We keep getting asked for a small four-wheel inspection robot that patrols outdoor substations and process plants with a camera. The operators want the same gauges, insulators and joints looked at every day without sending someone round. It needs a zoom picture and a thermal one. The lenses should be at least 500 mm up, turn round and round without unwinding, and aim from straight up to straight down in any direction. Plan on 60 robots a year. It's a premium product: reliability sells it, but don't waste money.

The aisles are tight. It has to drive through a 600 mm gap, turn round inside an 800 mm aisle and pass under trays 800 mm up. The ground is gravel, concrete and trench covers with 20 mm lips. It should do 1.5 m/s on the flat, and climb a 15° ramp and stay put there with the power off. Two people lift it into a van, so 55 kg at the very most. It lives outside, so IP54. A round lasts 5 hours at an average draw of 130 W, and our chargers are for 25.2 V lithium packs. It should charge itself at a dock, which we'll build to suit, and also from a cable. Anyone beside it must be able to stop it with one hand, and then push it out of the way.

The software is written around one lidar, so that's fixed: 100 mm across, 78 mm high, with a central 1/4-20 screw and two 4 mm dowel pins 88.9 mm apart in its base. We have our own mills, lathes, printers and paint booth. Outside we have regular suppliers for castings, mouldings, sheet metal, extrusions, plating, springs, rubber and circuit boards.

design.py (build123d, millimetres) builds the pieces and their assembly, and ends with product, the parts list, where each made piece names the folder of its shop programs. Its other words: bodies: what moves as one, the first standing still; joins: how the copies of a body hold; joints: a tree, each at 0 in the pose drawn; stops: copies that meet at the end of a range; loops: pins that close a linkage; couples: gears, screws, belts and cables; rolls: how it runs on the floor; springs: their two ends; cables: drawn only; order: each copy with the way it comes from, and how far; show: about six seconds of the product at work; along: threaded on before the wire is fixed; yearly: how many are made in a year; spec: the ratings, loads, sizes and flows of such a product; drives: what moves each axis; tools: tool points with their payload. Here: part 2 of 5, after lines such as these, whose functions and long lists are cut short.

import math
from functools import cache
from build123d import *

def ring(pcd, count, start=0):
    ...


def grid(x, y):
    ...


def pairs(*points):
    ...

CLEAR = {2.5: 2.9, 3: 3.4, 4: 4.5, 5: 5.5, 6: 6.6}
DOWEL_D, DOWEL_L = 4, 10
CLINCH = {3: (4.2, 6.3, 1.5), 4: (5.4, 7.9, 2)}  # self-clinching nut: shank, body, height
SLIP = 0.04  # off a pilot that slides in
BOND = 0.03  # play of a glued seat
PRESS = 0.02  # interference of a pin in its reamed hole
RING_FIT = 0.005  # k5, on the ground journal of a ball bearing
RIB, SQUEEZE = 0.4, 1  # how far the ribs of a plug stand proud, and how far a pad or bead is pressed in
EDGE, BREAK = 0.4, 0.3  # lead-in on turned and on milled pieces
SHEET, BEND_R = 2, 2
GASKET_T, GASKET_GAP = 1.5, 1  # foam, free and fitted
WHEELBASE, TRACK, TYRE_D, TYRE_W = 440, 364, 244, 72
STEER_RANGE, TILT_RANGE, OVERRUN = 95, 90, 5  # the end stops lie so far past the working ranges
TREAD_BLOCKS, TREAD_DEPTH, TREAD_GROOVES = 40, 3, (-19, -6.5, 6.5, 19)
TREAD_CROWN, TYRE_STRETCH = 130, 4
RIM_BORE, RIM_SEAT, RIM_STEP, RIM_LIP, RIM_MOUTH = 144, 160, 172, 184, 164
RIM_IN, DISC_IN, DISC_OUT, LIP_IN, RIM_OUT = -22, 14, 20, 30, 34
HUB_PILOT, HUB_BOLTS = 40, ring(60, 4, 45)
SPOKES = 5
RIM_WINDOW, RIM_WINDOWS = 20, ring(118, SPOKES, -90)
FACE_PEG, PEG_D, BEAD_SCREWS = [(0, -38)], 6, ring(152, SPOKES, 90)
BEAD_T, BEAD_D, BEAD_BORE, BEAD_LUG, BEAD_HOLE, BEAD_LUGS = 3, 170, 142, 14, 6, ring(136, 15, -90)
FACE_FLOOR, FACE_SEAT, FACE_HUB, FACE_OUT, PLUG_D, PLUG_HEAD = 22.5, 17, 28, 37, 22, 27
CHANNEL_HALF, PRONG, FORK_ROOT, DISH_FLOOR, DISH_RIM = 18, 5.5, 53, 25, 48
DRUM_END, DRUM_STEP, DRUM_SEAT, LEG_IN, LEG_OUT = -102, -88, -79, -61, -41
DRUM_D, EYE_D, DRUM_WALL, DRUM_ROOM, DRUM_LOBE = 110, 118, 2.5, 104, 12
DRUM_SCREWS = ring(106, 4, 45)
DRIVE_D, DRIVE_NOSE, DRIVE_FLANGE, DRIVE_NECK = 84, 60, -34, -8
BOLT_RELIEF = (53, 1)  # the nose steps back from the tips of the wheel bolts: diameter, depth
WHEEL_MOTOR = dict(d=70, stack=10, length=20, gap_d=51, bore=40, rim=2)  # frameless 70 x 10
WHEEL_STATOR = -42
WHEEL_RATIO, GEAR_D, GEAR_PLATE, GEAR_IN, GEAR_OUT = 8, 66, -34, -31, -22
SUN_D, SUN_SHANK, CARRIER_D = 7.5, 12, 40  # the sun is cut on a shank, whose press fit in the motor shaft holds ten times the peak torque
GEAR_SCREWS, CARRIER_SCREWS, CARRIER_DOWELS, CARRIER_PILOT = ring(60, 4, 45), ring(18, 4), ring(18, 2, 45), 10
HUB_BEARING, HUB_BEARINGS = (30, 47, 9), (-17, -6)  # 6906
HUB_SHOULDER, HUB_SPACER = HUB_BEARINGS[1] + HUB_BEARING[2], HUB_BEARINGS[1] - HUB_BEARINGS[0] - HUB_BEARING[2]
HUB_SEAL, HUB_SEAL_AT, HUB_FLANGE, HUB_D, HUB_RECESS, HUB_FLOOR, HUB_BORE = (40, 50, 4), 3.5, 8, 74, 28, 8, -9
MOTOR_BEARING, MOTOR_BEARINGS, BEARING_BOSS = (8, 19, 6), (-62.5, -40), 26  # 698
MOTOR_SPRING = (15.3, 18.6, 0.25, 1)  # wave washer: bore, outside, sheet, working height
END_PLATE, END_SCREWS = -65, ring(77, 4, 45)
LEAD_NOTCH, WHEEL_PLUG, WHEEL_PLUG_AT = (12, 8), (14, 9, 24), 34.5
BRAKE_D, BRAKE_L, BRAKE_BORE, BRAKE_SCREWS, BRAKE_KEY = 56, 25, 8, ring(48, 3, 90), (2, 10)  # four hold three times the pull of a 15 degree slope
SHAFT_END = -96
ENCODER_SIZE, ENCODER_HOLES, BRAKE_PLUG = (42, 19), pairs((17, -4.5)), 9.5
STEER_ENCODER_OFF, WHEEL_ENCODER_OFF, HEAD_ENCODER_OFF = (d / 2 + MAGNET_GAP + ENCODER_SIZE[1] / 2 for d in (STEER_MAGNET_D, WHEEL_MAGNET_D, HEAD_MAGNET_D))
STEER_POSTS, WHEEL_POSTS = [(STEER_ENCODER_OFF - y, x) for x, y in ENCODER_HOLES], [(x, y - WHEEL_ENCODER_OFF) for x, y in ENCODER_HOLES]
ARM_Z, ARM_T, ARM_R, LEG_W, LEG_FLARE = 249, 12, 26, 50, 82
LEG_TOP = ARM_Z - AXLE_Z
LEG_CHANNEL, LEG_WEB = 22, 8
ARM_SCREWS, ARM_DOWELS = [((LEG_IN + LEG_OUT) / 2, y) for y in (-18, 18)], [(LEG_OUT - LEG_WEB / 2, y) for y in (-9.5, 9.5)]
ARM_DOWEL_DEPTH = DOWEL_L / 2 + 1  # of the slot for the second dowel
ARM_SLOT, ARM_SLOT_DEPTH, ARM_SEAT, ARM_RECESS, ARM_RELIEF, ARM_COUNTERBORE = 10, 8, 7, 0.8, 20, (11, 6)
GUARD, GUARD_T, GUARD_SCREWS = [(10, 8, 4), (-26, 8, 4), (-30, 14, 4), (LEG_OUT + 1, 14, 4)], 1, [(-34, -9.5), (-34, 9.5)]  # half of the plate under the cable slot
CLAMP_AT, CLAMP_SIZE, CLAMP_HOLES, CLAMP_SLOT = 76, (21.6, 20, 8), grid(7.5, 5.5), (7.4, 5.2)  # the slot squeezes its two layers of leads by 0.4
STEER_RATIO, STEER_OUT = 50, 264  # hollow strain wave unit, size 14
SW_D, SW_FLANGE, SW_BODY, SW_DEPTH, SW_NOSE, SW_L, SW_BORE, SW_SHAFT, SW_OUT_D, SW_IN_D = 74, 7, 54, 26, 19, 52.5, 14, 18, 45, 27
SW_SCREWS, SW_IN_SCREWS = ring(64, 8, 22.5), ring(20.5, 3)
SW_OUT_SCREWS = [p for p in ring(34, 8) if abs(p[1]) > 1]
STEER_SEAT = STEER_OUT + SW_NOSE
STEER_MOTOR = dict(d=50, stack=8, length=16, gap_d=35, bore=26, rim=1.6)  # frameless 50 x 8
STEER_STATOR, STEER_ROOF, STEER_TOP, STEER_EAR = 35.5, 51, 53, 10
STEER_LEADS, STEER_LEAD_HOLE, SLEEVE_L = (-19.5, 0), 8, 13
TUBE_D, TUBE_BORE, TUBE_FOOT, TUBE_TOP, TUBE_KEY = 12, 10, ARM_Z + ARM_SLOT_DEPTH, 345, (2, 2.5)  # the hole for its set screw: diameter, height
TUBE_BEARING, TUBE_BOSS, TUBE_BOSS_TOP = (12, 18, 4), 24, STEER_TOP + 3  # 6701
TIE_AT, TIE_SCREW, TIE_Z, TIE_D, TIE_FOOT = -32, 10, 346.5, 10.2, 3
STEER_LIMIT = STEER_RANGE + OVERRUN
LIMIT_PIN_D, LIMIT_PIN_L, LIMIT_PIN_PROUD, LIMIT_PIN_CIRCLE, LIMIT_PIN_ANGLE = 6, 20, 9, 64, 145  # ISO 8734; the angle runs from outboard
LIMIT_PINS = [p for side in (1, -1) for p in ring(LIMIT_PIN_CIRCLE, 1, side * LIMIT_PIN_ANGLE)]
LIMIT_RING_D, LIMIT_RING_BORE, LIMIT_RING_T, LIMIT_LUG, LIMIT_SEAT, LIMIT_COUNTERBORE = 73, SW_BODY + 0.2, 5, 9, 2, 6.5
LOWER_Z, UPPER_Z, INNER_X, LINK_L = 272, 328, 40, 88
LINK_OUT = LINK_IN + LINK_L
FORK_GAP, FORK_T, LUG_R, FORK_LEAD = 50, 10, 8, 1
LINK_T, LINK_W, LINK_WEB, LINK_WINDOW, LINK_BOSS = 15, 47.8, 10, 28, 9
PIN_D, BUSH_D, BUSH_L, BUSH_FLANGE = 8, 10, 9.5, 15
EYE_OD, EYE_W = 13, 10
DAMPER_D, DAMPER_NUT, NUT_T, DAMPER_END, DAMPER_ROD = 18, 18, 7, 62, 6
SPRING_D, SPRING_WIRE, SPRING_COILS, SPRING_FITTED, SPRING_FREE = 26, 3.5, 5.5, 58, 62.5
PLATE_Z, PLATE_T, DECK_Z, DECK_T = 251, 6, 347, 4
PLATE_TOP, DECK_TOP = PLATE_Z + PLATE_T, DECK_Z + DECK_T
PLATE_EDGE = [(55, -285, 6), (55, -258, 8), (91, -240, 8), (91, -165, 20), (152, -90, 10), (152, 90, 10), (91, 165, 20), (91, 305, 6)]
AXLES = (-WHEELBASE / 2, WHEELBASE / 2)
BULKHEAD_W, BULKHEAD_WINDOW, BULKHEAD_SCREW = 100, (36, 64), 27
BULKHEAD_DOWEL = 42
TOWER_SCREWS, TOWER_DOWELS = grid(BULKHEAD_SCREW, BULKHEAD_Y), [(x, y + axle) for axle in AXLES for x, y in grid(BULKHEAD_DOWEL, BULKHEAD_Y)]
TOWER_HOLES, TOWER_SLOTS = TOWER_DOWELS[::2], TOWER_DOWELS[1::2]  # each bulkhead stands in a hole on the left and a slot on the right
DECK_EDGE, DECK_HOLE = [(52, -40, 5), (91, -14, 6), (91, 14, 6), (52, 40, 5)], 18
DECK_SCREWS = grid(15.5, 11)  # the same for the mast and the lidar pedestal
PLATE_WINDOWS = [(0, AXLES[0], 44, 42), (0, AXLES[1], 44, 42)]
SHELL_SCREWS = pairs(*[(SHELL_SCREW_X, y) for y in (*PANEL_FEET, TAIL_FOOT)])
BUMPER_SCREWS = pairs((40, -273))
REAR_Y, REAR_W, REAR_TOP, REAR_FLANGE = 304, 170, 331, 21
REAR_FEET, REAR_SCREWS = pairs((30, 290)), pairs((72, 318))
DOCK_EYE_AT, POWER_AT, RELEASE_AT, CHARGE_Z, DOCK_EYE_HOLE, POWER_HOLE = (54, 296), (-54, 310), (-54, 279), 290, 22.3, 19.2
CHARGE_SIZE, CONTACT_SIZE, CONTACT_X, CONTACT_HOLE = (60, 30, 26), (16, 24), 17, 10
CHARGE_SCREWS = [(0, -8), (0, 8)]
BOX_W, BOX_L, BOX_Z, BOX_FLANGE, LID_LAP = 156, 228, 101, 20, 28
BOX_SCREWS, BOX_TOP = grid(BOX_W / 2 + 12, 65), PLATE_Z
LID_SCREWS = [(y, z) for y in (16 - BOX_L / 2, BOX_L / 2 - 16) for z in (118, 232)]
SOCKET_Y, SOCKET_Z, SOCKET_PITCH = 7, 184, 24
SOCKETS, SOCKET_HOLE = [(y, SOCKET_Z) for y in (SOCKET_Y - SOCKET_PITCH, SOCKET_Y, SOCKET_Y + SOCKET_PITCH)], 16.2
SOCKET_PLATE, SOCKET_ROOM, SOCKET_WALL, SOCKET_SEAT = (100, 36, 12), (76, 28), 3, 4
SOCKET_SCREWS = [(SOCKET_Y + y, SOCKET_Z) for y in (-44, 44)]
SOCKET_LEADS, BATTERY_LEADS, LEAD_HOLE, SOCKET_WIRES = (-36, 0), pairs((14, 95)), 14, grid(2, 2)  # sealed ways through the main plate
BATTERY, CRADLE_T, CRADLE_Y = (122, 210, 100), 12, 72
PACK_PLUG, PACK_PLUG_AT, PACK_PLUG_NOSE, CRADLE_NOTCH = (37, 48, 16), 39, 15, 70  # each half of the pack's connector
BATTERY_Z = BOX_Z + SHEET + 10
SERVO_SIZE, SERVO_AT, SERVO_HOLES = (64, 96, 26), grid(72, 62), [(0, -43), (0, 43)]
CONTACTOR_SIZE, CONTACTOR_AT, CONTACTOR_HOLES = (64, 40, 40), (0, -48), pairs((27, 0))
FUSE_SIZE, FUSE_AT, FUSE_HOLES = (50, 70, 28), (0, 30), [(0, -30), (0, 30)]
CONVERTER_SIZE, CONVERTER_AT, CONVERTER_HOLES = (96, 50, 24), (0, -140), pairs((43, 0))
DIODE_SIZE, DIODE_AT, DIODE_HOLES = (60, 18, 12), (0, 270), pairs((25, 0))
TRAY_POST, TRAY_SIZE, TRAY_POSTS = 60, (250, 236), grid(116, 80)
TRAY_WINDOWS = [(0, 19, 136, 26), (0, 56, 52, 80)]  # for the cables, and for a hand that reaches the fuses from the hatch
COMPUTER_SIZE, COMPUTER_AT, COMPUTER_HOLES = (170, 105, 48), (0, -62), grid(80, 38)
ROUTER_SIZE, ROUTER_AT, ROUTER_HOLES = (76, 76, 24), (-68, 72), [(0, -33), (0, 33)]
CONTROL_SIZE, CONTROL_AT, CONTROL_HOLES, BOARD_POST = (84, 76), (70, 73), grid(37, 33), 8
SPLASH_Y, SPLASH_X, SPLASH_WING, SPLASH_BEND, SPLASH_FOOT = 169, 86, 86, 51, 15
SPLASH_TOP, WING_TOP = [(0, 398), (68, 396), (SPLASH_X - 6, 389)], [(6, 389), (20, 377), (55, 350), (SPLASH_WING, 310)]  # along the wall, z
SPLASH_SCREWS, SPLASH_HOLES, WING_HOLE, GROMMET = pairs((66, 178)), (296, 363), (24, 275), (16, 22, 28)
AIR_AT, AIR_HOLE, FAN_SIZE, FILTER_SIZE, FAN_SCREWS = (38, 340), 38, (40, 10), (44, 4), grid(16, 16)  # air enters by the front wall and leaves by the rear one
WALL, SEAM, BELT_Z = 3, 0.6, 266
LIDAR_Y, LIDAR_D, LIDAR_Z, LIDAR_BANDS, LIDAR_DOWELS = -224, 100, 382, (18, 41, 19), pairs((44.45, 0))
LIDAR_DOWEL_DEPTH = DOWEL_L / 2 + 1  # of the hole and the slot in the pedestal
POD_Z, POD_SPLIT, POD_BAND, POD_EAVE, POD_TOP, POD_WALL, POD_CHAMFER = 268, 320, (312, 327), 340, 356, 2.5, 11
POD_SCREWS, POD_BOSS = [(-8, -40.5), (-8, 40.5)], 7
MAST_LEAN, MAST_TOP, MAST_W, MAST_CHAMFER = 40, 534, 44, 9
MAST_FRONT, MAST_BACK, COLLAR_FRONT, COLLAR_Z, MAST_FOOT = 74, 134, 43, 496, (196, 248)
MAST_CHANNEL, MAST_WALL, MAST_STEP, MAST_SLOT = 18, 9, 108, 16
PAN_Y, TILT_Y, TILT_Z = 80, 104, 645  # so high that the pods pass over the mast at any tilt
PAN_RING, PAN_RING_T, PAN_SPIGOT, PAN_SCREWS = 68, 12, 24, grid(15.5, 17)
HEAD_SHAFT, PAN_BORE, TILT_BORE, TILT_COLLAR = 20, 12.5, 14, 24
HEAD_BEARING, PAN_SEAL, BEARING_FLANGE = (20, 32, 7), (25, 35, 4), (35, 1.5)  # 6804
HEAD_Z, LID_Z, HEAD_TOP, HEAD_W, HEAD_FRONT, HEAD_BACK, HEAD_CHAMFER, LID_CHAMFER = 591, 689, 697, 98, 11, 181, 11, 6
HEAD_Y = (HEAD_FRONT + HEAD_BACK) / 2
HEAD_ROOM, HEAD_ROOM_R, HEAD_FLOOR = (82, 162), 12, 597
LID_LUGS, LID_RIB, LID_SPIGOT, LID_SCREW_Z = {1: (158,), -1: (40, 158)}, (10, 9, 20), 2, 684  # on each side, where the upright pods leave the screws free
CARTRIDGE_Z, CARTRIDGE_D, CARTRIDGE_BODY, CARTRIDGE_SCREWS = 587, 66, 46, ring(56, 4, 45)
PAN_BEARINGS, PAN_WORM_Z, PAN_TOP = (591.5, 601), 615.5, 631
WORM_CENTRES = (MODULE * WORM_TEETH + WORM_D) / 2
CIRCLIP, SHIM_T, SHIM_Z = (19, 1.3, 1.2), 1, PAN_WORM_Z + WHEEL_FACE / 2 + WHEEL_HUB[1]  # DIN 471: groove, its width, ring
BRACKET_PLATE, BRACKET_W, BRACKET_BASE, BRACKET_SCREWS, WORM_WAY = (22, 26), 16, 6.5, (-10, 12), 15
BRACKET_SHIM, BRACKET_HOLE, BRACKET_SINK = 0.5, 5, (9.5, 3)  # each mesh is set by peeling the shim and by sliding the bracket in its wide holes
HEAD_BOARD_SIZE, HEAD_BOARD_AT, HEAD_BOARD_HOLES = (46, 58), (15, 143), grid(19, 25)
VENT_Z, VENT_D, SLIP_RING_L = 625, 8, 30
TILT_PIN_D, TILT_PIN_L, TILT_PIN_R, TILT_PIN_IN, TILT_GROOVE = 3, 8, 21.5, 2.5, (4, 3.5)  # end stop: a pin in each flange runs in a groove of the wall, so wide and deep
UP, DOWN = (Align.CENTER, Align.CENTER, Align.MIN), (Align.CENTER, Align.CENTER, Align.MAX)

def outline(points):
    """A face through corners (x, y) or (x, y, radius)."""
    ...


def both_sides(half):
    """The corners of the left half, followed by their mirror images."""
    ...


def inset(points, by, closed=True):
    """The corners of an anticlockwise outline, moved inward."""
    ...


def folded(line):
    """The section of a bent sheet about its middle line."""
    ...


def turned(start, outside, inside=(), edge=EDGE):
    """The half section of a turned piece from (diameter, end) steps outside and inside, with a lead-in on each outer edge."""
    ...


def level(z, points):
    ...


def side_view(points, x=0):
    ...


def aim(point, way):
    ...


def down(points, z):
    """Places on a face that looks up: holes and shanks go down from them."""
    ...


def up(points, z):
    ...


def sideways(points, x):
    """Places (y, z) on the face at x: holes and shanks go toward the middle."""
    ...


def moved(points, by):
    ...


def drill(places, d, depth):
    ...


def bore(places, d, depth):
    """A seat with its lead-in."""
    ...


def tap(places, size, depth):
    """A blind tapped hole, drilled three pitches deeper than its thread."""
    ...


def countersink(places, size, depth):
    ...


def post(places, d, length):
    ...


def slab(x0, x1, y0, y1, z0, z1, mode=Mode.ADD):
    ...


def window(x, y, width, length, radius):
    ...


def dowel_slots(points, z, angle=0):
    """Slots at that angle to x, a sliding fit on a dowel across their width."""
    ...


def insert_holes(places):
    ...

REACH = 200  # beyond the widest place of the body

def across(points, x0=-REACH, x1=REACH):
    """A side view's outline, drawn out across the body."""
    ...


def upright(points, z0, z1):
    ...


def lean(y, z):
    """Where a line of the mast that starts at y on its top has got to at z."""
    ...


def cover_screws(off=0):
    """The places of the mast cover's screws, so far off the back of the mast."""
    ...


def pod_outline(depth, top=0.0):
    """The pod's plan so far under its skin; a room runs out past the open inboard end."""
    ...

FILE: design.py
def make_pod_cover():
    with BuildPart() as cover:
        loft([level(z - POD_Z, pod_outline(0, top)) for z, top in ((POD_Z, 3), (POD_Z + 3, 0), (POD_SPLIT, 0))], ruled=True)
        extrude(level(POD_WALL + 1, pod_outline(POD_WALL)), POD_SPLIT - POD_Z, mode=Mode.SUBTRACT)
        post(up(POD_SCREWS, 1), POD_BOSS, STEER_SEAT - POD_Z - 1)
        drill(up([(0, 0)], 0), LIMIT_RING_D + 2, POD_WALL + 1)
        drill(up(POD_SCREWS, 0), CLEAR[3], STEER_SEAT - POD_Z)
    return cover.part


def make_pod_cap():
    low, high = POD_BAND
    ear, split = STEER_SEAT + STEER_EAR - POD_Z, POD_SPLIT + 0.3 - POD_Z
    with BuildPart() as cap:
        loft([level(z - POD_Z, pod_outline(0, top)) for z, top in ((low, -2.1), (high - 1, -2.1), (high, 0), (POD_EAVE, 0), (POD_TOP, POD_CHAMFER))], ruled=True)
        loft([level(z - POD_Z, pod_outline(POD_WALL, top)) for z, top in ((low, 0), (POD_EAVE - 1, 0), (POD_TOP - POD_WALL, POD_CHAMFER - 1.5))], ruled=True, mode=Mode.SUBTRACT)
        extrude(level(0, pod_outline(1, -1.3)), split, mode=Mode.SUBTRACT)  # the band laps over the lower cover
        post(up(POD_SCREWS, ear), POD_BOSS + 1, POD_EAVE + 3 - POD_Z - ear)
        for x, y in POD_SCREWS:
            slab(x - 1.5, x + 1.5, y, y + math.copysign(6.5, y), split, POD_EAVE - POD_Z)
        insert_holes(up(POD_SCREWS, ear))
    return cap.part


# ======================================================================== wheel
def make_tyre():
    r, half, seat, step = TYRE_D / 2, TYRE_W / 2, (RIM_SEAT - TYRE_STRETCH) / 2, (RIM_STEP - TYRE_STRETCH) / 2
    crown = lambda z: r - (z ** 2 - (TREAD_GROOVES[2] - 1.2) ** 2) / (2 * TREAD_CROWN)
    tread = [(crown(z + off) - deep, z + off) for z in TREAD_GROOVES for off, deep in ((-1.2, 0), (-0.8, TREAD_DEPTH), (0.8, TREAD_DEPTH), (1.2, 0))]
    shoulder = lambda side: [(r - 5, side * (half - 4), 13), (r - 21, side * half, 20), (r - 25, side * half), (r - 26, side * (half - 1))]
    inner = [(RIM_LIP / 2 + 1, 1 - half), (RIM_LIP / 2, -half - 0.5), (RIM_STEP / 2, -half - 0.5), (RIM_STEP / 2, RIM_IN - SQUEEZE), (seat, RIM_IN - SQUEEZE)]
    outer = [(seat, DISC_IN), (step, DISC_IN), (step, LIP_IN), (RIM_LIP / 2 + 0.5, LIP_IN), (RIM_LIP / 2 + 0.5, half - 1)]
    with BuildPart() as tyre:
        revolve(Plane.XZ * outline(shoulder(-1) + inner + outer + shoulder(1)[::-1] + tread[::-1]), Axis.Z)
        with PolarLocations(0, TREAD_BLOCKS):
            for side in (1, -1):
                with Locations(Pos(r - 3.5, 0, side * 28) * Rot(side * 12, -side * 30, 0), Pos(r + 1, 5, side * 12.5) * Rot(side * 42, 0, 0)):
                    Box(8, 2, 20, mode=Mode.SUBTRACT)
            with Locations(Pos(r + 2, 9, 0) * Rot(55, 0, 0)):
                Box(8, 1.4, 22, mode=Mode.SUBTRACT)
    return tyre.part


def make_wheel_face():
    r, turn = RIM_MOUTH / 2 - 0.3, math.radians(180 / SPOKES)
    channel = lambda w: both_sides([(w * 0.1, 15), (w * 0.5, 29), (w, 46), (w, r + 8)])
    fork = lambda y: ((y - (CHANNEL_HALF + PRONG) / math.sin(turn)) * math.tan(turn), -y)
    with BuildPart() as face:
        revolve(turned(DISC_OUT, [(2 * r, FACE_OUT)]), Axis.Z)
        loft([level(z, ring(2 * a / math.cos(turn), SPOKES, 90)) for z, a in ((FACE_HUB, DISH_FLOOR), (FACE_OUT, DISH_RIM))], mode=Mode.SUBTRACT)
        groove = loft([level(FACE_FLOOR, channel(CHANNEL_HALF - 3)), level(FACE_OUT, channel(CHANNEL_HALF))], mode=Mode.PRIVATE)
        with PolarLocations(0, SPOKES):
            add(groove, mode=Mode.SUBTRACT)
            add(upright(both_sides([fork(r + 8), (*fork(FORK_ROOT), 4)]), DISC_OUT, FACE_OUT), mode=Mode.SUBTRACT)
            add(upright(channel(CHANNEL_HALF - 3)[1:-1], DISC_OUT, FACE_FLOOR), mode=Mode.SUBTRACT)
        revolve(turned(RIM_OUT, [(RIM_LIP, FACE_OUT)], [(RIM_MOUTH - 4, FACE_OUT)], 1), Axis.Z)  # a ring over the rim's lip ties the prongs
        post(down([(0, 0)], DISC_OUT), HUB_RECESS - 0.5, DISC_OUT - FACE_SEAT + 4)  # pilot, screw boss and peg
        post(down([(0, 0)], DISC_OUT), 10, DISC_OUT - HUB_FLOOR)
        post(down(FACE_PEG, DISC_OUT), PEG_D - 0.4, 5)
        drill(down([(0, 0)], FACE_HUB), PLUG_D, FACE_HUB - FACE_SEAT)
        drill(down([(0, 0)], FACE_SEAT), CLEAR[5], FACE_SEAT - HUB_FLOOR)
    return face.part


def make_rim():
    with BuildPart() as rim:
        revolve(turned(RIM_IN, [(RIM_SEAT, DISC_IN), (RIM_STEP, LIP_IN), (RIM_LIP, RIM_OUT)], [(RIM_BORE, DISC_IN), (HUB_PILOT, DISC_OUT), (RIM_MOUTH, RIM_OUT)], 1), Axis.Z)
        drill(down(RIM_WINDOWS, DISC_OUT), RIM_WINDOW, DISC_OUT - DISC_IN)
        countersink(down(HUB_BOLTS, DISC_OUT), 6, DISC_OUT - DISC_IN)
        drill(down(FACE_PEG, DISC_OUT), PEG_D, DISC_OUT - DISC_IN)
        tap(up(BEAD_SCREWS, RIM_IN), 4, 9)
    return rim.part


def make_bead_ring():
    with BuildPart() as bead:
        with BuildSketch():
            Circle(BEAD_D / 2)
            Circle(BEAD_BORE / 2, mode=Mode.SUBTRACT)
            with Locations(*BEAD_LUGS):
                Circle(BEAD_LUG / 2)
                Circle(BEAD_HOLE / 2, mode=Mode.SUBTRACT)
            with Locations(*BEAD_SCREWS):
                Circle(CLEAR[4] / 2, mode=Mode.SUBTRACT)
        extrude(amount=BEAD_T)
    return bead.part


# ======================================================================== wheel drive
def make_drive_housing():
    (_, seat, width), (first, second) = HUB_BEARING, HUB_BEARINGS
    nose, stator = HUB_SEAL_AT + HUB_SEAL[2], WHEEL_MOTOR["d"]
    outside = [(DRIVE_D - SLIP, LEG_OUT), (EYE_D, DRIVE_FLANGE), (DRIVE_D, DRIVE_NECK), (DRIVE_NOSE, nose - BOLT_RELIEF[1]), (BOLT_RELIEF[0], nose)]
    inside = [(stator + BOND, WHEEL_STATOR), (stator - 2, GEAR_PLATE), (GEAR_D, GEAR_OUT), (seat + BOND, first + width), (seat - 4, second), (seat + BOND, HUB_SEAL_AT), (HUB_SEAL[1], nose)]
    with BuildPart() as housing:
        revolve(turned(LEG_IN, outside, inside), Axis.Z)
        drill(up(DRUM_SCREWS, LEG_OUT), 4, DRIVE_FLANGE - LEG_OUT)
        tap(up(END_SCREWS, LEG_IN), 3, 8)
        tap(up(GEAR_SCREWS, GEAR_OUT), 3, 9)
        slab(-LEAD_NOTCH[0] / 2, LEAD_NOTCH[0] / 2, 0, DRIVE_D / 2, LEG_IN, LEG_IN + LEAD_NOTCH[1], Mode.SUBTRACT)
    return housing.part


def make_end_plate():
    (_, seat, width), start = MOTOR_BEARING, MOTOR_BEARINGS[0]
    with BuildPart() as plate:
        revolve(turned(END_PLATE, [(DRIVE_D - 1, LEG_IN), (WHEEL_MOTOR["d"] - SLIP, LEG_IN + 2), (BEARING_BOSS, start + width)], [(seat - 4, start - MOTOR_SPRING[3]), (seat, start + width)]), Axis.Z)
        drill(up(END_SCREWS, END_PLATE), CLEAR[3], LEG_IN - END_PLATE)
        drill(up(BRAKE_SCREWS + WHEEL_POSTS, END_PLATE), 3, LEG_IN + 2 - END_PLATE)
    return plate.part


def make_bearing_plate():
    with BuildPart() as plate:
        revolve(turned(MOTOR_BEARINGS[1], [(BEARING_BOSS, GEAR_PLATE), (GEAR_D - SLIP, GEAR_IN)], [(MOTOR_BEARING[1], GEAR_PLATE), (MOTOR_BEARING[1] - 4, GEAR_IN)], 0.3), Axis.Z)
        drill(up(GEAR_SCREWS, GEAR_PLATE), CLEAR[3], GEAR_IN - GEAR_PLATE)
    return plate.part


def make_motor_shaft():
    bore, _, width = MOTOR_BEARING
    rotor = WHEEL_STATOR - WHEEL_MOTOR["stack"] - 2
    steps = [(BRAKE_BORE - SLIP, MOTOR_BEARINGS[0] - 1), (bore + RING_FIT, MOTOR_BEARINGS[0] + width), (bore + 3, rotor - 1.5), (WHEEL_MOTOR["bore"] + 4, rotor), (WHEEL_MOTOR["bore"] - BOND, MOTOR_BEARINGS[1] - 2),
             (bore + 3, MOTOR_BEARINGS[1])]
    with BuildPart() as shaft:
        revolve(turned(SHAFT_END, steps, [(0, MOTOR_BEARINGS[1] - SUN_SHANK), (bore + RING_FIT - PRESS, MOTOR_BEARINGS[1])], 0.3), Axis.Z)
        with BuildSketch(Plane((0, BRAKE_BORE / 2, END_PLATE - BRAKE_KEY[1] / 2), (0, 0, 1), (0, 1, 0))):  # DIN 6885 keyway for the brake
            SlotOverall(BRAKE_KEY[1], BRAKE_KEY[0])
        extrude(amount=-1.2, mode=Mode.SUBTRACT)
    return shaft.part


def make_hub():
    journal = HUB_BEARING[0]
    outside = [(journal + RING_FIT, HUB_SHOULDER), (journal + 4, HUB_SEAL_AT), (HUB_SEAL[0], HUB_FLANGE), (HUB_D, DISC_IN), (HUB_PILOT - SLIP, DISC_OUT - 0.5)]
    with BuildPart() as hub:
        revolve(turned(HUB_BEARINGS[0], outside, [(CARRIER_PILOT, HUB_BORE), (0, HUB_FLOOR), (HUB_RECESS, DISC_OUT - 0.5)]), Axis.Z)
        drill(down([(0, 0)], HUB_FLOOR), 5, HUB_FLOOR - HUB_BORE)
        drill(down(CARRIER_SCREWS, HUB_FLOOR), CLEAR[4], HUB_FLOOR - HUB_BEARINGS[0])
        drill(up(CARRIER_DOWELS, HUB_BEARINGS[0]), DOWEL_D - PRESS, DOWEL_L / 2 + 1)
        drill(down(HUB_BOLTS, DISC_IN), 6, DISC_IN - HUB_FLANGE)
    return hub.part


def make_drum_cap():
    with BuildPart() as cap:
        revolve(turned(DRUM_END, [(DRUM_D, DRUM_STEP), (EYE_D, LEG_IN)], edge=1.5), Axis.Z)
        with BuildSketch(Plane.XY.offset(LEG_IN)) as room:
            Circle(DRUM_ROOM / 2)
            with Locations(*DRUM_SCREWS):
                Circle(DRUM_LOBE / 2, mode=Mode.SUBTRACT)
            fillet([v for v in room.vertices() if abs(v.Y) > 1 and math.hypot(v.X, v.Y) > DRUM_ROOM / 2 - 0.01], 7)
        extrude(amount=DRUM_END + DRUM_WALL - LEG_IN, mode=Mode.SUBTRACT)
        drill(up(DRUM_SCREWS, DRUM_END), 8, DRUM_SEAT - DRUM_END)
        drill(up(DRUM_SCREWS, DRUM_SEAT), CLEAR[4], LEG_IN - DRUM_SEAT)
    return cap.part


def make_leg():
    with BuildPart() as leg:
        with BuildSketch(Plane.XY.offset(LEG_IN)):
            Circle(EYE_D / 2)
            add(outline(both_sides([(0, 0), ring(EYE_D, 1, 30)[0], (LEG_W / 2, LEG_FLARE, 14), (LEG_W / 2, LEG_TOP)])))
        extrude(amount=LEG_OUT - LEG_IN)
        bore(down([(0, 0)], LEG_OUT), DRIVE_D, LEG_OUT - LEG_IN)
        drill(up(DRUM_SCREWS, LEG_IN), CLEAR[4], LEG_OUT - LEG_IN)
        slab(-LEG_CHANNEL / 2, LEG_CHANNEL / 2, 0, LEG_TOP, LEG_IN, LEG_OUT - LEG_WEB, Mode.SUBTRACT)  # cable channel
        drill(up(moved(CLAMP_HOLES, (0, CLAMP_AT)), LEG_OUT - LEG_WEB), 3, LEG_WEB)
        tap([aim((y, LEG_TOP, x), (0, 1, 0)) for x, y in ARM_SCREWS], 6, 16)
        drill([aim((y, LEG_TOP, x), (0, 1, 0)) for x, y in ARM_DOWELS], DOWEL_D - PRESS, DOWEL_L / 2 + 1)
    return leg.part


def make_cable_clamp():
    """Holds the wheel's leads, and dams the leg's channel where it enters the drum."""
    (width, length, _), dam = CLAMP_SIZE, DRUM_D / 2 - CLAMP_AT
    half, height = CLAMP_SLOT[0] / 2, CLAMP_SLOT[1]
    with BuildPart() as clamp:
        Box(*CLAMP_SIZE, align=UP)
        chamfer(clamp.edges().group_by(Axis.Z)[-1].sort_by(Axis.Y)[-1], 1)
        slab(-width / 2, width / 2, dam, -length / 2, 0, LEG_OUT - LEG_IN - LEG_WEB - 0.3)
        slab(-half, half, dam, length, 0, height, Mode.SUBTRACT)
        slab(-half - 1, half + 1, dam, -length / 2 - 2, 0, height + 2, Mode.SUBTRACT)  # filled with silicone round the leads
        drill(up(CLAMP_HOLES, 0), CLEAR[3], CLAMP_SIZE[2])
    return clamp.part


# ======================================================================== steering
def guard_outline(over=0.0):
    return inset([*GUARD, *[(x, -y, r) for x, y, r in GUARD[::-1]]], -over)


def make_cable_guard():
    with BuildPart() as guard:
        extrude(outline(guard_outline()), GUARD_T)
        drill(up(GUARD_SCREWS, 0), CLEAR[3], GUARD_T)
    return guard.part


def make_steering_arm():
    neck = STEER_OUT - ARM_Z
    with BuildPart() as arm:
        with BuildSketch():
            Circle(ARM_R)
            add(outline([(0, -ARM_R), (0, ARM_R), (LEG_IN, LEG_W / 2), (LEG_IN, -LEG_W / 2)]))
        extrude(amount=ARM_T)
        post(up([(0, 0)], 0), 2 * ARM_R, neck + ARM_RECESS)
        drill(down([(0, 0)], neck + ARM_RECESS), SW_OUT_D + SLIP, ARM_RECESS)  # pilot on the reducer's output, whose chamfer leads it in
        drill(down([(0, 0)], neck), ARM_RELIEF, 2)
        bore(down([(0, 0)], neck - 2), TUBE_D, neck - 2 - ARM_SLOT_DEPTH)  # the tube stands on a shoulder
        drill(up([(0, 0)], 0), TUBE_BORE, ARM_SLOT_DEPTH)
        key = sideways([(0, ARM_SLOT_DEPTH + TUBE_KEY[1])], ARM_R)
        drill(key, 3, ARM_R)
        drill(key, CLEAR[3], 10)
        slab(LEG_IN, 0, -ARM_SLOT / 2, ARM_SLOT / 2, 0, ARM_SLOT_DEPTH, Mode.SUBTRACT)  # cable slot
        extrude(outline(guard_outline(0.3)), GUARD_T, mode=Mode.SUBTRACT)
        tap(up(GUARD_SCREWS, GUARD_T), 3, 6)
        drill(up(SW_OUT_SCREWS, 0), 6.5, ARM_SEAT)
        drill(up(SW_OUT_SCREWS, 0), CLEAR[3], neck)
        drill(down(ARM_SCREWS, ARM_T), *ARM_COUNTERBORE)
        drill(down(ARM_SCREWS, ARM_T), CLEAR[6], ARM_T)
        drill(up(ARM_DOWELS[:1], 0), DOWEL_D + PRESS, ARM_T)
        extrude(dowel_slots(ARM_DOWELS[1:], 0, 90), ARM_DOWEL_DEPTH, mode=Mode.SUBTRACT)
        drill(up(LIMIT_PINS, 0), LIMIT_PIN_D - PRESS, ARM_T)
    return arm.part


def make_stop_ring():
    """Lies under the reducer's flange. Its lug, on the outboard side, meets one of the arm's two pins at each end of the steering."""
    with BuildPart() as stop:
        with BuildSketch() as plan:
            Circle(LIMIT_RING_D / 2)
            Circle(LIMIT_RING_BORE / 2, mode=Mode.SUBTRACT)
        extrude(amount=LIMIT_RING_T)
        with BuildSketch():
            add(plan.sketch)
            (x, y), = ring(2 * LIMIT_RING_D, 1, LIMIT_PIN_ANGLE - STEER_LIMIT)
            add(outline(inset([(0, 0), (x, -y), (x, y)], LIMIT_PIN_D / 2)), mode=Mode.INTERSECT)
        extrude(amount=LIMIT_LUG)
        drill(down(SW_SCREWS, LIMIT_LUG), LIMIT_COUNTERBORE, LIMIT_LUG - LIMIT_SEAT)
        drill(up(SW_SCREWS, 0), CLEAR[3], LIMIT_SEAT)
    return stop.part


def make_steering_housing():
    side, end, stator = FORK_GAP / 2 + FORK_T, LINK_OUT - LUG_R, STEER_MOTOR["d"]
    lower, upper, ear = LOWER_Z - STEER_SEAT, UPPER_Z - STEER_SEAT, POD_SCREWS[1]
    with BuildPart() as housing:
        with BuildSketch():
            Circle(side)
            Rectangle(-end, 2 * side, align=(Align.MAX, Align.CENTER))
        extrude(amount=STEER_TOP)
        with BuildSketch():  # the reducer's seat, with two ears for the covers
            Circle(SW_D / 2)
            half = [(*ring(SW_D, 1, 65)[0], 0), (ear[0], ear[1] + 4, 6), (-36, side, 12), (end, side, 0)]
            add(outline(half + [(x, -y, r) for x, y, r in half[::-1]]))
        extrude(amount=STEER_EAR)
        slab(end, LINK_OUT + LUG_R, -side, side, lower - LUG_R, 0)
        add(upright(window(-SW_D / 2 - 26, 0, 50, FORK_GAP, 9), lower - LUG_R, STEER_TOP), mode=Mode.SUBTRACT)  # fork for the links
        mouth = [(end, FORK_GAP / 2 + FORK_LEAD), (end + FORK_LEAD, FORK_GAP / 2)]
        add(upright(mouth + [(x, -y) for x, y in mouth[::-1]], lower - LUG_R, STEER_TOP), mode=Mode.SUBTRACT)
        post(up([(0, 0)], STEER_TOP), TUBE_BOSS, TUBE_BOSS_TOP - STEER_TOP)
        bore(up([(0, 0)], 0), SW_BODY + SLIP, SW_DEPTH + 1)
        for d, depth in ((stator + BOND, STEER_STATOR + STEER_MOTOR["stack"]), (stator - 2, STEER_ROOF), (TUBE_BEARING[1] - 2, STEER_TOP)):
            drill(up([(0, 0)], 0), d, depth)
        bore(down([(0, 0)], TUBE_BOSS_TOP), TUBE_BEARING[1] + BOND, TUBE_BEARING[2])  # a sealed bearing centres the tube and shuts the motor's room
        tap(up(SW_SCREWS, 0), 3, 7)
        drill(up(POD_SCREWS, 0), CLEAR[3], STEER_EAR)
        drill(down([STEER_LEADS], STEER_TOP), STEER_LEAD_HOLE, 3)
        tap(down([*STEER_POSTS, (TIE_AT, TIE_SCREW)], STEER_TOP), 3, 7)
        drill([aim((LINK_OUT, side, z), (0, 1, 0)) for z in (lower, upper)], PIN_D, FORK_T)
        drill([aim((LINK_OUT, -side, z), (0, -1, 0)) for z in (lower, upper)], 6, FORK_T)
    return housing.part


def make_rotor_sleeve():
    with BuildPart() as sleeve:
        revolve(turned(-2, [(SW_IN_D + 4, 1), (STEER_MOTOR["bore"] - BOND, SLEEVE_L)], [(SW_IN_D + SLIP, 0), (SW_BORE, SLEEVE_L)], 0.3), Axis.Z)
        drill(up(SW_IN_SCREWS, 0), CLEAR[3], SLEEVE_L)
    return sleeve.part


def make_cable_tube():
    length = TUBE_TOP - TUBE_FOOT
    with BuildPart() as tube:
        revolve(turned(0, [(TUBE_D - 0.02, length)], [(TUBE_BORE, length)], BREAK), Axis.Z)
        drill(sideways([(0, TUBE_KEY[1])], TUBE_D / 2), TUBE_KEY[0], TUBE_D / 2)
    return tube.part

# ======================================================================== suspension
def make_link():
    reach = (LINK_L - LINK_WEB) / 2
    with BuildPart() as link:
        with BuildSketch(Plane.XZ):
            SlotCenterToCenter(LINK_L, LINK_T)
        extrude(amount=LINK_W / 2, both=True)
        for end in (1, -1):  # room for the spring, and a fork for the damper's eye
            add(upright(window(end * (LINK_WEB + reach - LINK_BOSS) / 2, 0, reach - LINK_BOSS, LINK_WINDOW, 3.5), -LINK_T, LINK_T), mode=Mode.SUBTRACT)
            slab(end * reach / 2, end * LINK_L, -EYE_W / 2 - 0.2, EYE_W / 2 + 0.2, -LINK_T, LINK_T, Mode.SUBTRACT)
            mouth = [(end * ((LINK_L + LINK_T) / 2 - back), EYE_W / 2 + 0.2 + FORK_LEAD - back) for back in (0, FORK_LEAD)]
            add(upright(mouth + [(x, -y) for x, y in mouth[::-1]], -LINK_T, LINK_T), mode=Mode.SUBTRACT)
        drill([aim((end * LINK_L / 2, LINK_W / 2, 0), (0, 1, 0)) for end in (1, -1)], BUSH_D, LINK_W)
    return link.part


def make_spring():
    with BuildPart() as spring:
        Cylinder(SPRING_D / 2, SPRING_FITTED, align=UP)
        Cylinder(SPRING_D / 2 - SPRING_WIRE, SPRING_FITTED, align=UP, mode=Mode.SUBTRACT)
    return spring.part


def make_spring_nut():
    with BuildPart() as nut:
        revolve(turned(0, [(SPRING_D, NUT_T)], edge=0.5), Axis.Z)
        drill(up([(0, 0)], 0), DAMPER_D, NUT_T)  # M18 x 1
        drill([aim((0, SPRING_D / 2, NUT_T / 2), (0, 1, 0))], 3, SPRING_D / 2)
    return nut.part


# ======================================================================== frame
def unit_holes():
    units = [*[(SERVO_HOLES, at) for at in SERVO_AT], (CONTACTOR_HOLES, CONTACTOR_AT), (FUSE_HOLES, FUSE_AT), (CONVERTER_HOLES, CONVERTER_AT), (DIODE_HOLES, DIODE_AT)]
    return [p for unit in units for p in moved(*unit)]


def plate_holes():
    """The main plate's holes: tapped ones by thread, and plain ones by diameter."""
    tapped = {4: unit_holes() + TRAY_POSTS + BUMPER_SCREWS + REAR_FEET + grid(*SPLASH_SCREWS[0]), 5: BOX_SCREWS}
    return tapped, {LEAD_HOLE: [SOCKET_LEADS, *BATTERY_LEADS], CLEAR[3]: SHELL_SCREWS, DOWEL_D + PRESS: TOWER_HOLES, CLEAR[5]: [p for y in AXLES for p in moved(TOWER_SCREWS, (0, y))]}


def make_main_plate():
    with BuildPart() as plate:
        extrude(outline(both_sides(PLATE_EDGE)), PLATE_T)
        for opening in PLATE_WINDOWS:
            extrude(outline(window(*opening, 8)), PLATE_T, mode=Mode.SUBTRACT)
        for holes in plate_holes():
            for d, points in holes.items():
                drill(up(points, 0), d, PLATE_T)
        extrude(dowel_slots(TOWER_SLOTS, 0), PLATE_T, mode=Mode.SUBTRACT)
    return plate.part


def make_bulkhead():
    height = DECK_Z - PLATE_TOP
    with BuildPart() as bulkhead:
        Box(BULKHEAD_W, height, FORK_T, align=UP)
        extrude(outline(window(0, 0, *BULKHEAD_WINDOW, 8)), FORK_T, mode=Mode.SUBTRACT)
        for x, d in ((INNER_X, PIN_D), (-INNER_X, 6)):  # one side guides its shoulder screws, the other takes their threads
            drill(up([(x, z - PLATE_TOP - height / 2) for z in (LOWER_Z, UPPER_Z)], 0), d, FORK_T)
        tap([aim((x, y, FORK_T / 2), (0, y, 0)) for x, y in grid(BULKHEAD_SCREW, height / 2)], 5, 12)
        drill([aim((x, y, FORK_T / 2), (0, y, 0)) for x, y in pairs((BULKHEAD_DOWEL, -height / 2))], DOWEL_D - PRESS, DOWEL_L / 2 + 1)
    return bulkhead.part


def make_deck():
    with BuildPart() as deck:
        extrude(outline(both_sides(DECK_EDGE)), DECK_T)
        drill(up([(0, 0)], 0), DECK_HOLE, DECK_T)
        drill(up(TOWER_SCREWS + DECK_SCREWS, 0), CLEAR[5], DECK_T)
    return deck.part


def make_lidar_pedestal():
    height, off = LIDAR_Z - DECK_TOP, AXLES[0] - LIDAR_Y
    with BuildPart() as pedestal:
        revolve(turned(0, [(52, height - 16), (LIDAR_D - 2, height)], [(DECK_HOLE, height - 6), (0, height)], 0.8), Axis.Z)
        drill(down([(0, 0)], height), 7, 6)
        tap(up(moved(DECK_SCREWS, (0, off)), 0), 5, 10)
        drill(down(LIDAR_DOWELS[:1], height), DOWEL_D + PRESS, LIDAR_DOWEL_DEPTH)
        extrude(dowel_slots(LIDAR_DOWELS[1:], height), -LIDAR_DOWEL_DEPTH, mode=Mode.SUBTRACT)
        slab(-6, 6, 34, LIDAR_D, height - 16, height, Mode.SUBTRACT)  # a notch for the lidar's cable
        drill(down([(0, 34)], height), 12, 16)
    return pedestal.part


TRAY_NUTS = moved(COMPUTER_HOLES, COMPUTER_AT) + moved(ROUTER_HOLES, ROUTER_AT) + moved(CONTROL_HOLES, CONTROL_AT)


def make_tray():
    with BuildPart() as tray:
        extrude(outline(window(0, 0, *TRAY_SIZE, 10)), SHEET)
        for opening in TRAY_WINDOWS:
            extrude(outline(window(*opening, 6)), SHEET, mode=Mode.SUBTRACT)
        drill(up(TRAY_POSTS, 0), CLEAR[4], SHEET)
        drill(up(TRAY_NUTS, 0), CLINCH[3][0], SHEET)
    return tray.part


def make_rear_panel():
    half = SHEET / 2
    line = [(REAR_Y - REAR_FLANGE - half, PLATE_TOP + half), (REAR_Y - half, PLATE_TOP + half), (REAR_Y - half, REAR_TOP - half), (REAR_Y + REAR_FLANGE - half, REAR_TOP - half)]
    face = lambda points: [aim((x, REAR_Y, z), (0, 1, 0)) for x, z in points]
    with BuildPart() as panel:
        extrude(Plane.YZ * folded(line), REAR_W / 2, both=True)
        drill(up(REAR_FEET, PLATE_TOP), CLEAR[4], SHEET)
        drill(down(REAR_SCREWS, REAR_TOP), CLEAR[3], SHEET)
        drill(face([DOCK_EYE_AT]), DOCK_EYE_HOLE, SHEET)
        drill(face([POWER_AT, RELEASE_AT]), POWER_HOLE, SHEET)
        drill(face(moved(CHARGE_SCREWS, (0, CHARGE_Z))), CLINCH[3][0], SHEET)
        drill(face(pairs((CONTACT_X, CHARGE_Z))), CONTACT_HOLE, SHEET)
    return panel.part


def wing(along, z, side=1):
    """A place on the middle of a splash wall's wing, so far from its bend; z points out of the bay."""
    turn = math.radians(SPLASH_BEND)
    return aim((side * (SPLASH_X + along * math.cos(turn)), SPLASH_Y - along * math.sin(turn), z), (side * math.sin(turn), math.cos(turn), 0))


AIR_WAY = Location(Plane((AIR_AT[0], SPLASH_Y + SHEET / 2, AIR_AT[1]), (-1, 0, 0), (0, 1, 0)))
GROMMET_PLACES = [*[aim((0, SPLASH_Y, z), (0, 1, 0)) for z in SPLASH_HOLES], *[wing(*WING_HOLE, side) for side in (1, -1)]]


def make_splash_wall():
    tip, half = wing(SPLASH_WING, 0).position, SHEET / 2
    root = PLATE_TOP + SHEET + BEND_R
    with BuildPart() as wall:
        extrude(Plane.XY.offset(root) * folded(both_sides([(tip.X, tip.Y), (SPLASH_X, SPLASH_Y)])), SPLASH_TOP[0][1] - root)
        add(Solid.extrude(Plane.XZ.offset(-SPLASH_Y - SHEET) * outline(both_sides([*SPLASH_TOP, (REACH, WING_TOP[0][1]), (REACH, MAST_TOP)])), (0, -REACH, 0)), mode=Mode.SUBTRACT)
        for side in (1, -1):
            edge = [wing(along, z, side) for along, z in [*WING_TOP, (SPLASH_WING + 1, root), (SPLASH_WING + 1, MAST_TOP), (WING_TOP[0][0], MAST_TOP)]]
            extrude(Face(Wire.make_polygon([p.position for p in edge])), SHEET, both=True, mode=Mode.SUBTRACT)
        extrude(Plane.YZ * folded([(SPLASH_Y + SPLASH_FOOT, PLATE_TOP + half), (SPLASH_Y, PLATE_TOP + half), (SPLASH_Y, root + 1)]), SPLASH_X - 6, both=True)
        drill(up(SPLASH_SCREWS, PLATE_TOP), CLEAR[4], SHEET)
        drill([p * Pos(0, 0, half) for p in GROMMET_PLACES], GROMMET[1], SHEET)
        drill([AIR_WAY], AIR_HOLE - 2, SHEET)
        drill([AIR_WAY * p for p in down(FAN_SCREWS, 0)], CLEAR[3], SHEET)
    return wall.part


def make_charge_block():
    with BuildPart() as block:
        extrude(outline(window(0, 0, *CHARGE_SIZE[:2], 4)), CHARGE_SIZE[2])
        drill(down(CHARGE_SCREWS, CHARGE_SIZE[2]), 6.5, CHARGE_SIZE[2] - 4)
        drill(up(CHARGE_SCREWS, 0), CLEAR[3], 4)
        for x in (CONTACT_X, -CONTACT_X):
            extrude(level(CHARGE_SIZE[2] - 1, window(x, 0, CONTACT_SIZE[0] + 0.4, CONTACT_SIZE[1] + 0.4, 2)), 1, mode=Mode.SUBTRACT)
            post(down([(x, 0)], 0), CONTACT_HOLE - 0.4, 2 * SHEET)  # lines the panel's hole
            drill(up([(x, 0)], -2 * SHEET), CONTACT_HOLE - 3.5, CHARGE_SIZE[2] + 2 * SHEET)
    return block.part


def make_charge_contact():
    with BuildPart() as contact:
        extrude(outline(window(0, 0, *CONTACT_SIZE, 2)), SHEET)
    return contact.part


def make_belly_box():
    x, low, top = (BOX_W - SHEET) / 2, BOX_Z + SHEET / 2, BOX_TOP - SHEET / 2
    with BuildPart() as box:
        extrude(Plane.XZ * folded([(-x - BOX_FLANGE, top), (-x, top), (-x, low), (x, low), (x, top), (x + BOX_FLANGE, top)]), BOX_L / 2, both=True)
        drill(down(BOX_SCREWS, BOX_TOP), CLEAR[5], SHEET)
        drill(sideways(LID_SCREWS, BOX_W / 2) + sideways(LID_SCREWS, -BOX_W / 2), CLINCH[4][0], SHEET)
        drill(sideways(SOCKET_SCREWS, -BOX_W / 2), CLINCH[3][0], SHEET)
        extrude(side_view(window(SOCKET_Y, SOCKET_Z, *SOCKET_ROOM, 4), -BOX_W / 2), SHEET, mode=Mode.SUBTRACT)
    return box.part


def make_socket_plate():
    """Carries the three sockets so far out that their terminals stay 16 clear of the pack."""
    (length, height, depth), wall = SOCKET_PLATE, -BOX_W / 2
    with BuildPart() as plate:
        extrude(side_view(window(SOCKET_Y, SOCKET_Z, length, height, 4), wall), -depth)
        chamfer(plate.faces().sort_by(Axis.X)[0].edges(), 1)
        extrude(side_view(window(SOCKET_Y, SOCKET_Z, *SOCKET_ROOM, 4), wall), SOCKET_WALL - depth, mode=Mode.SUBTRACT)
        drill(sideways(SOCKETS, wall - depth), SOCKET_HOLE, SOCKET_WALL)
        drill(sideways(SOCKET_SCREWS, wall - depth), 6.5, depth - SOCKET_SEAT)
        drill(sideways(SOCKET_SCREWS, wall - depth), CLEAR[3], depth)
    return plate.part


def make_belly_lid():
    x, y = (BOX_W + SHEET) / 2, BOX_L / 2 + BEND_R + SHEET / 2
    with BuildPart() as lid:
        extrude(Plane.XY.offset(BOX_Z) * folded([(x, y - LID_LAP), (x, y), (-x, y), (-x, y - LID_LAP)]), BOX_TOP - SHEET - BEND_R - BOX_Z)
        drill(sideways(LID_SCREWS[2:], x + SHEET / 2) + sideways(LID_SCREWS[2:], -x - SHEET / 2), CLEAR[4], SHEET)
    return lid.part


def box_room(over=0):
    low, high = BOX_Z + SHEET - BATTERY_Z, PLATE_Z - BATTERY_Z
    return outline(window(0, (low + high) / 2, BOX_W - 2 * SHEET + 2 * over, high - low + 2 * over, BEND_R + over))


def make_battery_pad():
    """Plugs the end of the box against splashes, and holds the pack lengthwise."""
    with BuildPart() as pad:
        extrude(box_room(SQUEEZE), CRADLE_T)
    return pad.part


def make_battery_cradle():
    with BuildPart() as cradle:
        extrude(box_room(), CRADLE_T)
        extrude(outline(window(0, BATTERY[2] / 2, BATTERY[0] - 2 * SQUEEZE, BATTERY[2] - 2 * SQUEEZE, 0)), CRADLE_T, mode=Mode.SUBTRACT)
        slab(-CRADLE_NOTCH / 2, CRADLE_NOTCH / 2, BATTERY[2] / 2, PLATE_Z, 0, CRADLE_T, Mode.SUBTRACT)  # for the plug and the hand that pulls it
    return cradle.part


# ======================================================================== mast and head
def mast_outline(bevel=0):
    """The mast's side, anticlockwise; its leading edges stand back by the bevel."""
    rise = lambda y, foot: (foot, MAST_TOP - (foot - y) / math.tan(math.radians(MAST_LEAN)))
    front = [lean(COLLAR_FRONT, MAST_TOP), lean(COLLAR_FRONT, COLLAR_Z), (*lean(MAST_FRONT, COLLAR_Z), 7 + bevel), (*rise(MAST_FRONT, MAST_FOOT[0]), 20 + bevel), (MAST_FOOT[0], DECK_TOP)]
    tip = (COLLAR_FRONT + bevel / math.cos(math.radians(MAST_LEAN)), MAST_TOP)
    return [tip, *inset(front, bevel, False)[1:], (MAST_FOOT[1], DECK_TOP), rise(MAST_BACK, MAST_FOOT[1]), (MAST_BACK, MAST_TOP)]


def make_mast():
    half, slant = MAST_W / 2, math.cos(math.radians(MAST_LEAN))
    with BuildPart() as mast:
        loft([side_view(mast_outline(bevel), side * (half - MAST_CHAMFER + bevel)) for side, bevel in ((-1, MAST_CHAMFER), (-1, 0), (1, 0), (1, MAST_CHAMFER))], ruled=True)
        floor = MAST_FRONT + 2 * MAST_WALL / slant
        add(across([lean(floor, MAST_TOP), lean(floor, DECK_TOP), lean(MAST_BACK, DECK_TOP), lean(MAST_BACK, MAST_TOP)], -MAST_CHANNEL / 2, MAST_CHANNEL / 2), mode=Mode.SUBTRACT)  # cable channel
        slab(-half, half, MAST_STEP, MAST_FOOT[1], MAST_TOP - WALL, MAST_TOP, Mode.SUBTRACT)  # step under the cover
        bore(down([(0, PAN_Y)], MAST_TOP), PAN_SPIGOT, 3)
        drill(down([(0, PAN_Y)], MAST_TOP), MAST_CHANNEL, MAST_SLOT)
        slab(-MAST_CHANNEL / 2, MAST_CHANNEL / 2, PAN_Y, MAST_BACK, MAST_TOP - MAST_SLOT, MAST_TOP, Mode.SUBTRACT)
        drill(up([(0, AXLES[1])], DECK_TOP), 14, 50)
        tap(down(moved(PAN_SCREWS, (0, PAN_Y)), MAST_TOP), 4, 10)
        tap(cover_screws(), 3, 7)
        tap(up(moved(DECK_SCREWS, (0, AXLES[1])), DECK_TOP), 5, 10)
    return mast.part


def make_pan_post():
    top, shoulder = PAN_TOP - MAST_TOP, PAN_BEARINGS[0] - MAST_TOP
    outside = [(PAN_SPIGOT - SLIP, 0), (PAN_RING, PAN_RING_T), (PAN_SEAL[0], shoulder - 0.6), (HEAD_SHAFT + 3.5, shoulder), (HEAD_SHAFT - 0.01, top)]
    groove = SHIM_Z + SHIM_T - MAST_TOP
    with BuildPart() as pan:
        revolve(turned(-2.5, outside, [(PAN_BORE, top)]), Axis.Z)
        drill(down(PAN_SCREWS, PAN_RING_T), 8, 4.5)
        drill(up(PAN_SCREWS, 0), CLEAR[4], PAN_RING_T)
        revolve(turned(groove, [(PAN_SEAL[0], groove + CIRCLIP[1])], [(CIRCLIP[0], groove + CIRCLIP[1])], 0), Axis.Z, mode=Mode.SUBTRACT)
    return pan.part


def make_pan_cartridge():
    (_, seat, width), (first, second) = HEAD_BEARING, [z - HEAD_Z for z in PAN_BEARINGS]
    low = CARTRIDGE_Z - HEAD_Z
    outside = [(CARTRIDGE_D, 0), (CARTRIDGE_BODY - SLIP, first + width), (seat + 7, second + width)]
    with BuildPart() as cartridge:
        revolve(turned(low, outside, [(PAN_SEAL[1], low + PAN_SEAL[2]), (seat + BOND, first + width), (seat - 3, second), (seat + BOND, second + width)]), Axis.Z)
        countersink(up(CARTRIDGE_SCREWS, low), 3, -low)
    return cartridge.part


def head_outline(depth=0.0):
    x, c = HEAD_W / 2, HEAD_CHAMFER
    return inset(both_sides([(*corner, 7 - depth) for corner in ((x - c, HEAD_FRONT), (x, HEAD_FRONT + c), (x, HEAD_BACK - c), (x - c, HEAD_BACK))]), depth)


def head_wall_screws(side):
    """Screws in a side wall of the head, by thread: the worm bracket's, the lid's and the tilt encoder's."""
    lid = [(y, LID_SCREW_Z) for y in LID_LUGS[side]]
    if side > 0:
        return {4: [(TILT_Y - y, TILT_Z + WORM_CENTRES) for y in BRACKET_SCREWS], 3: lid}
    return {4: [(PAN_Y + y, PAN_WORM_Z) for y in BRACKET_SCREWS], 3: lid + [(TILT_Y + x, TILT_Z + HEAD_ENCODER_OFF - y) for x, y in ENCODER_HOLES]}


PAN_ENCODER_POSTS = moved(ENCODER_HOLES, (0, PAN_Y - HEAD_ENCODER_OFF))


def make_head_housing():
    wall, floor = (HEAD_W - HEAD_ROOM[0]) / 2, HEAD_FLOOR - HEAD_Z
    with BuildPart() as housing:
        extrude(level(HEAD_Z, head_outline()), LID_Z - HEAD_Z)
        extrude(level(HEAD_FLOOR, window(0, HEAD_Y, *HEAD_ROOM, HEAD_ROOM_R)), LID_Z - HEAD_FLOOR, mode=Mode.SUBTRACT)
        bore(up([(0, PAN_Y)], HEAD_Z), CARTRIDGE_BODY, floor)
        drill(up(moved(CARTRIDGE_SCREWS, (0, PAN_Y)) + PAN_ENCODER_POSTS + moved(HEAD_BOARD_HOLES, HEAD_BOARD_AT), HEAD_Z), 3, floor)
        for side in (1, -1):
            bore(sideways([(TILT_Y, TILT_Z)], side * (HEAD_W / 2 - BEARING_FLANGE[1])), HEAD_BEARING[1] + BOND, wall)
            drill(sideways([(TILT_Y, TILT_Z)], side * HEAD_W / 2), BEARING_FLANGE[0] + 1, BEARING_FLANGE[1])
            with BuildSketch(Plane((side * HEAD_W / 2, TILT_Y, TILT_Z), (0, 0, -1), (side, 0, 0))):
                SlotArc(Edge.make_circle(TILT_PIN_R, start_angle=-TILT_RANGE - OVERRUN, end_angle=TILT_RANGE + OVERRUN), TILT_GROOVE[0])
            extrude(amount=-TILT_GROOVE[1], mode=Mode.SUBTRACT)
            screws = {size: sideways(points, side * HEAD_W / 2) for size, points in head_wall_screws(side).items()}
            countersink(screws[3], 3, wall)
            drill(screws[4], *BRACKET_SINK)
            drill(screws[4], BRACKET_HOLE, wall)
        drill([aim((0, HEAD_BACK, VENT_Z), (0, 1, 0))], VENT_D, wall)  # for the breather
    return housing.part


def make_head_lid():
    spigot, rim = [size - 0.3 for size in HEAD_ROOM], LID_Z + GASKET_GAP
    with BuildPart() as lid:
        extrude(level(rim, head_outline()), HEAD_TOP - rim - LID_CHAMFER)
        loft([level(HEAD_TOP - LID_CHAMFER + d, head_outline(d)) for d in (0, LID_CHAMFER)])
        extrude(level(rim, window(0, HEAD_Y, *spigot, HEAD_ROOM_R)), -LID_SPIGOT - GASKET_GAP)
        for side, places in LID_LUGS.items():
            for y in places:
                slab(side * spigot[0] / 2, side * (spigot[0] / 2 - LID_RIB[2]), y - LID_RIB[0] / 2, y + LID_RIB[0] / 2, LID_Z - LID_RIB[1], LID_Z)
                tap(sideways([(y, LID_SCREW_Z)], side * spigot[0] / 2), 3, 9)
    return lid.part


def make_head_lid_gasket():
    with BuildPart() as gasket:
        extrude(outline(head_outline()), GASKET_T)
        extrude(outline(window(0, HEAD_Y, *HEAD_ROOM, HEAD_ROOM_R)), GASKET_T, mode=Mode.SUBTRACT)
    return gasket.part
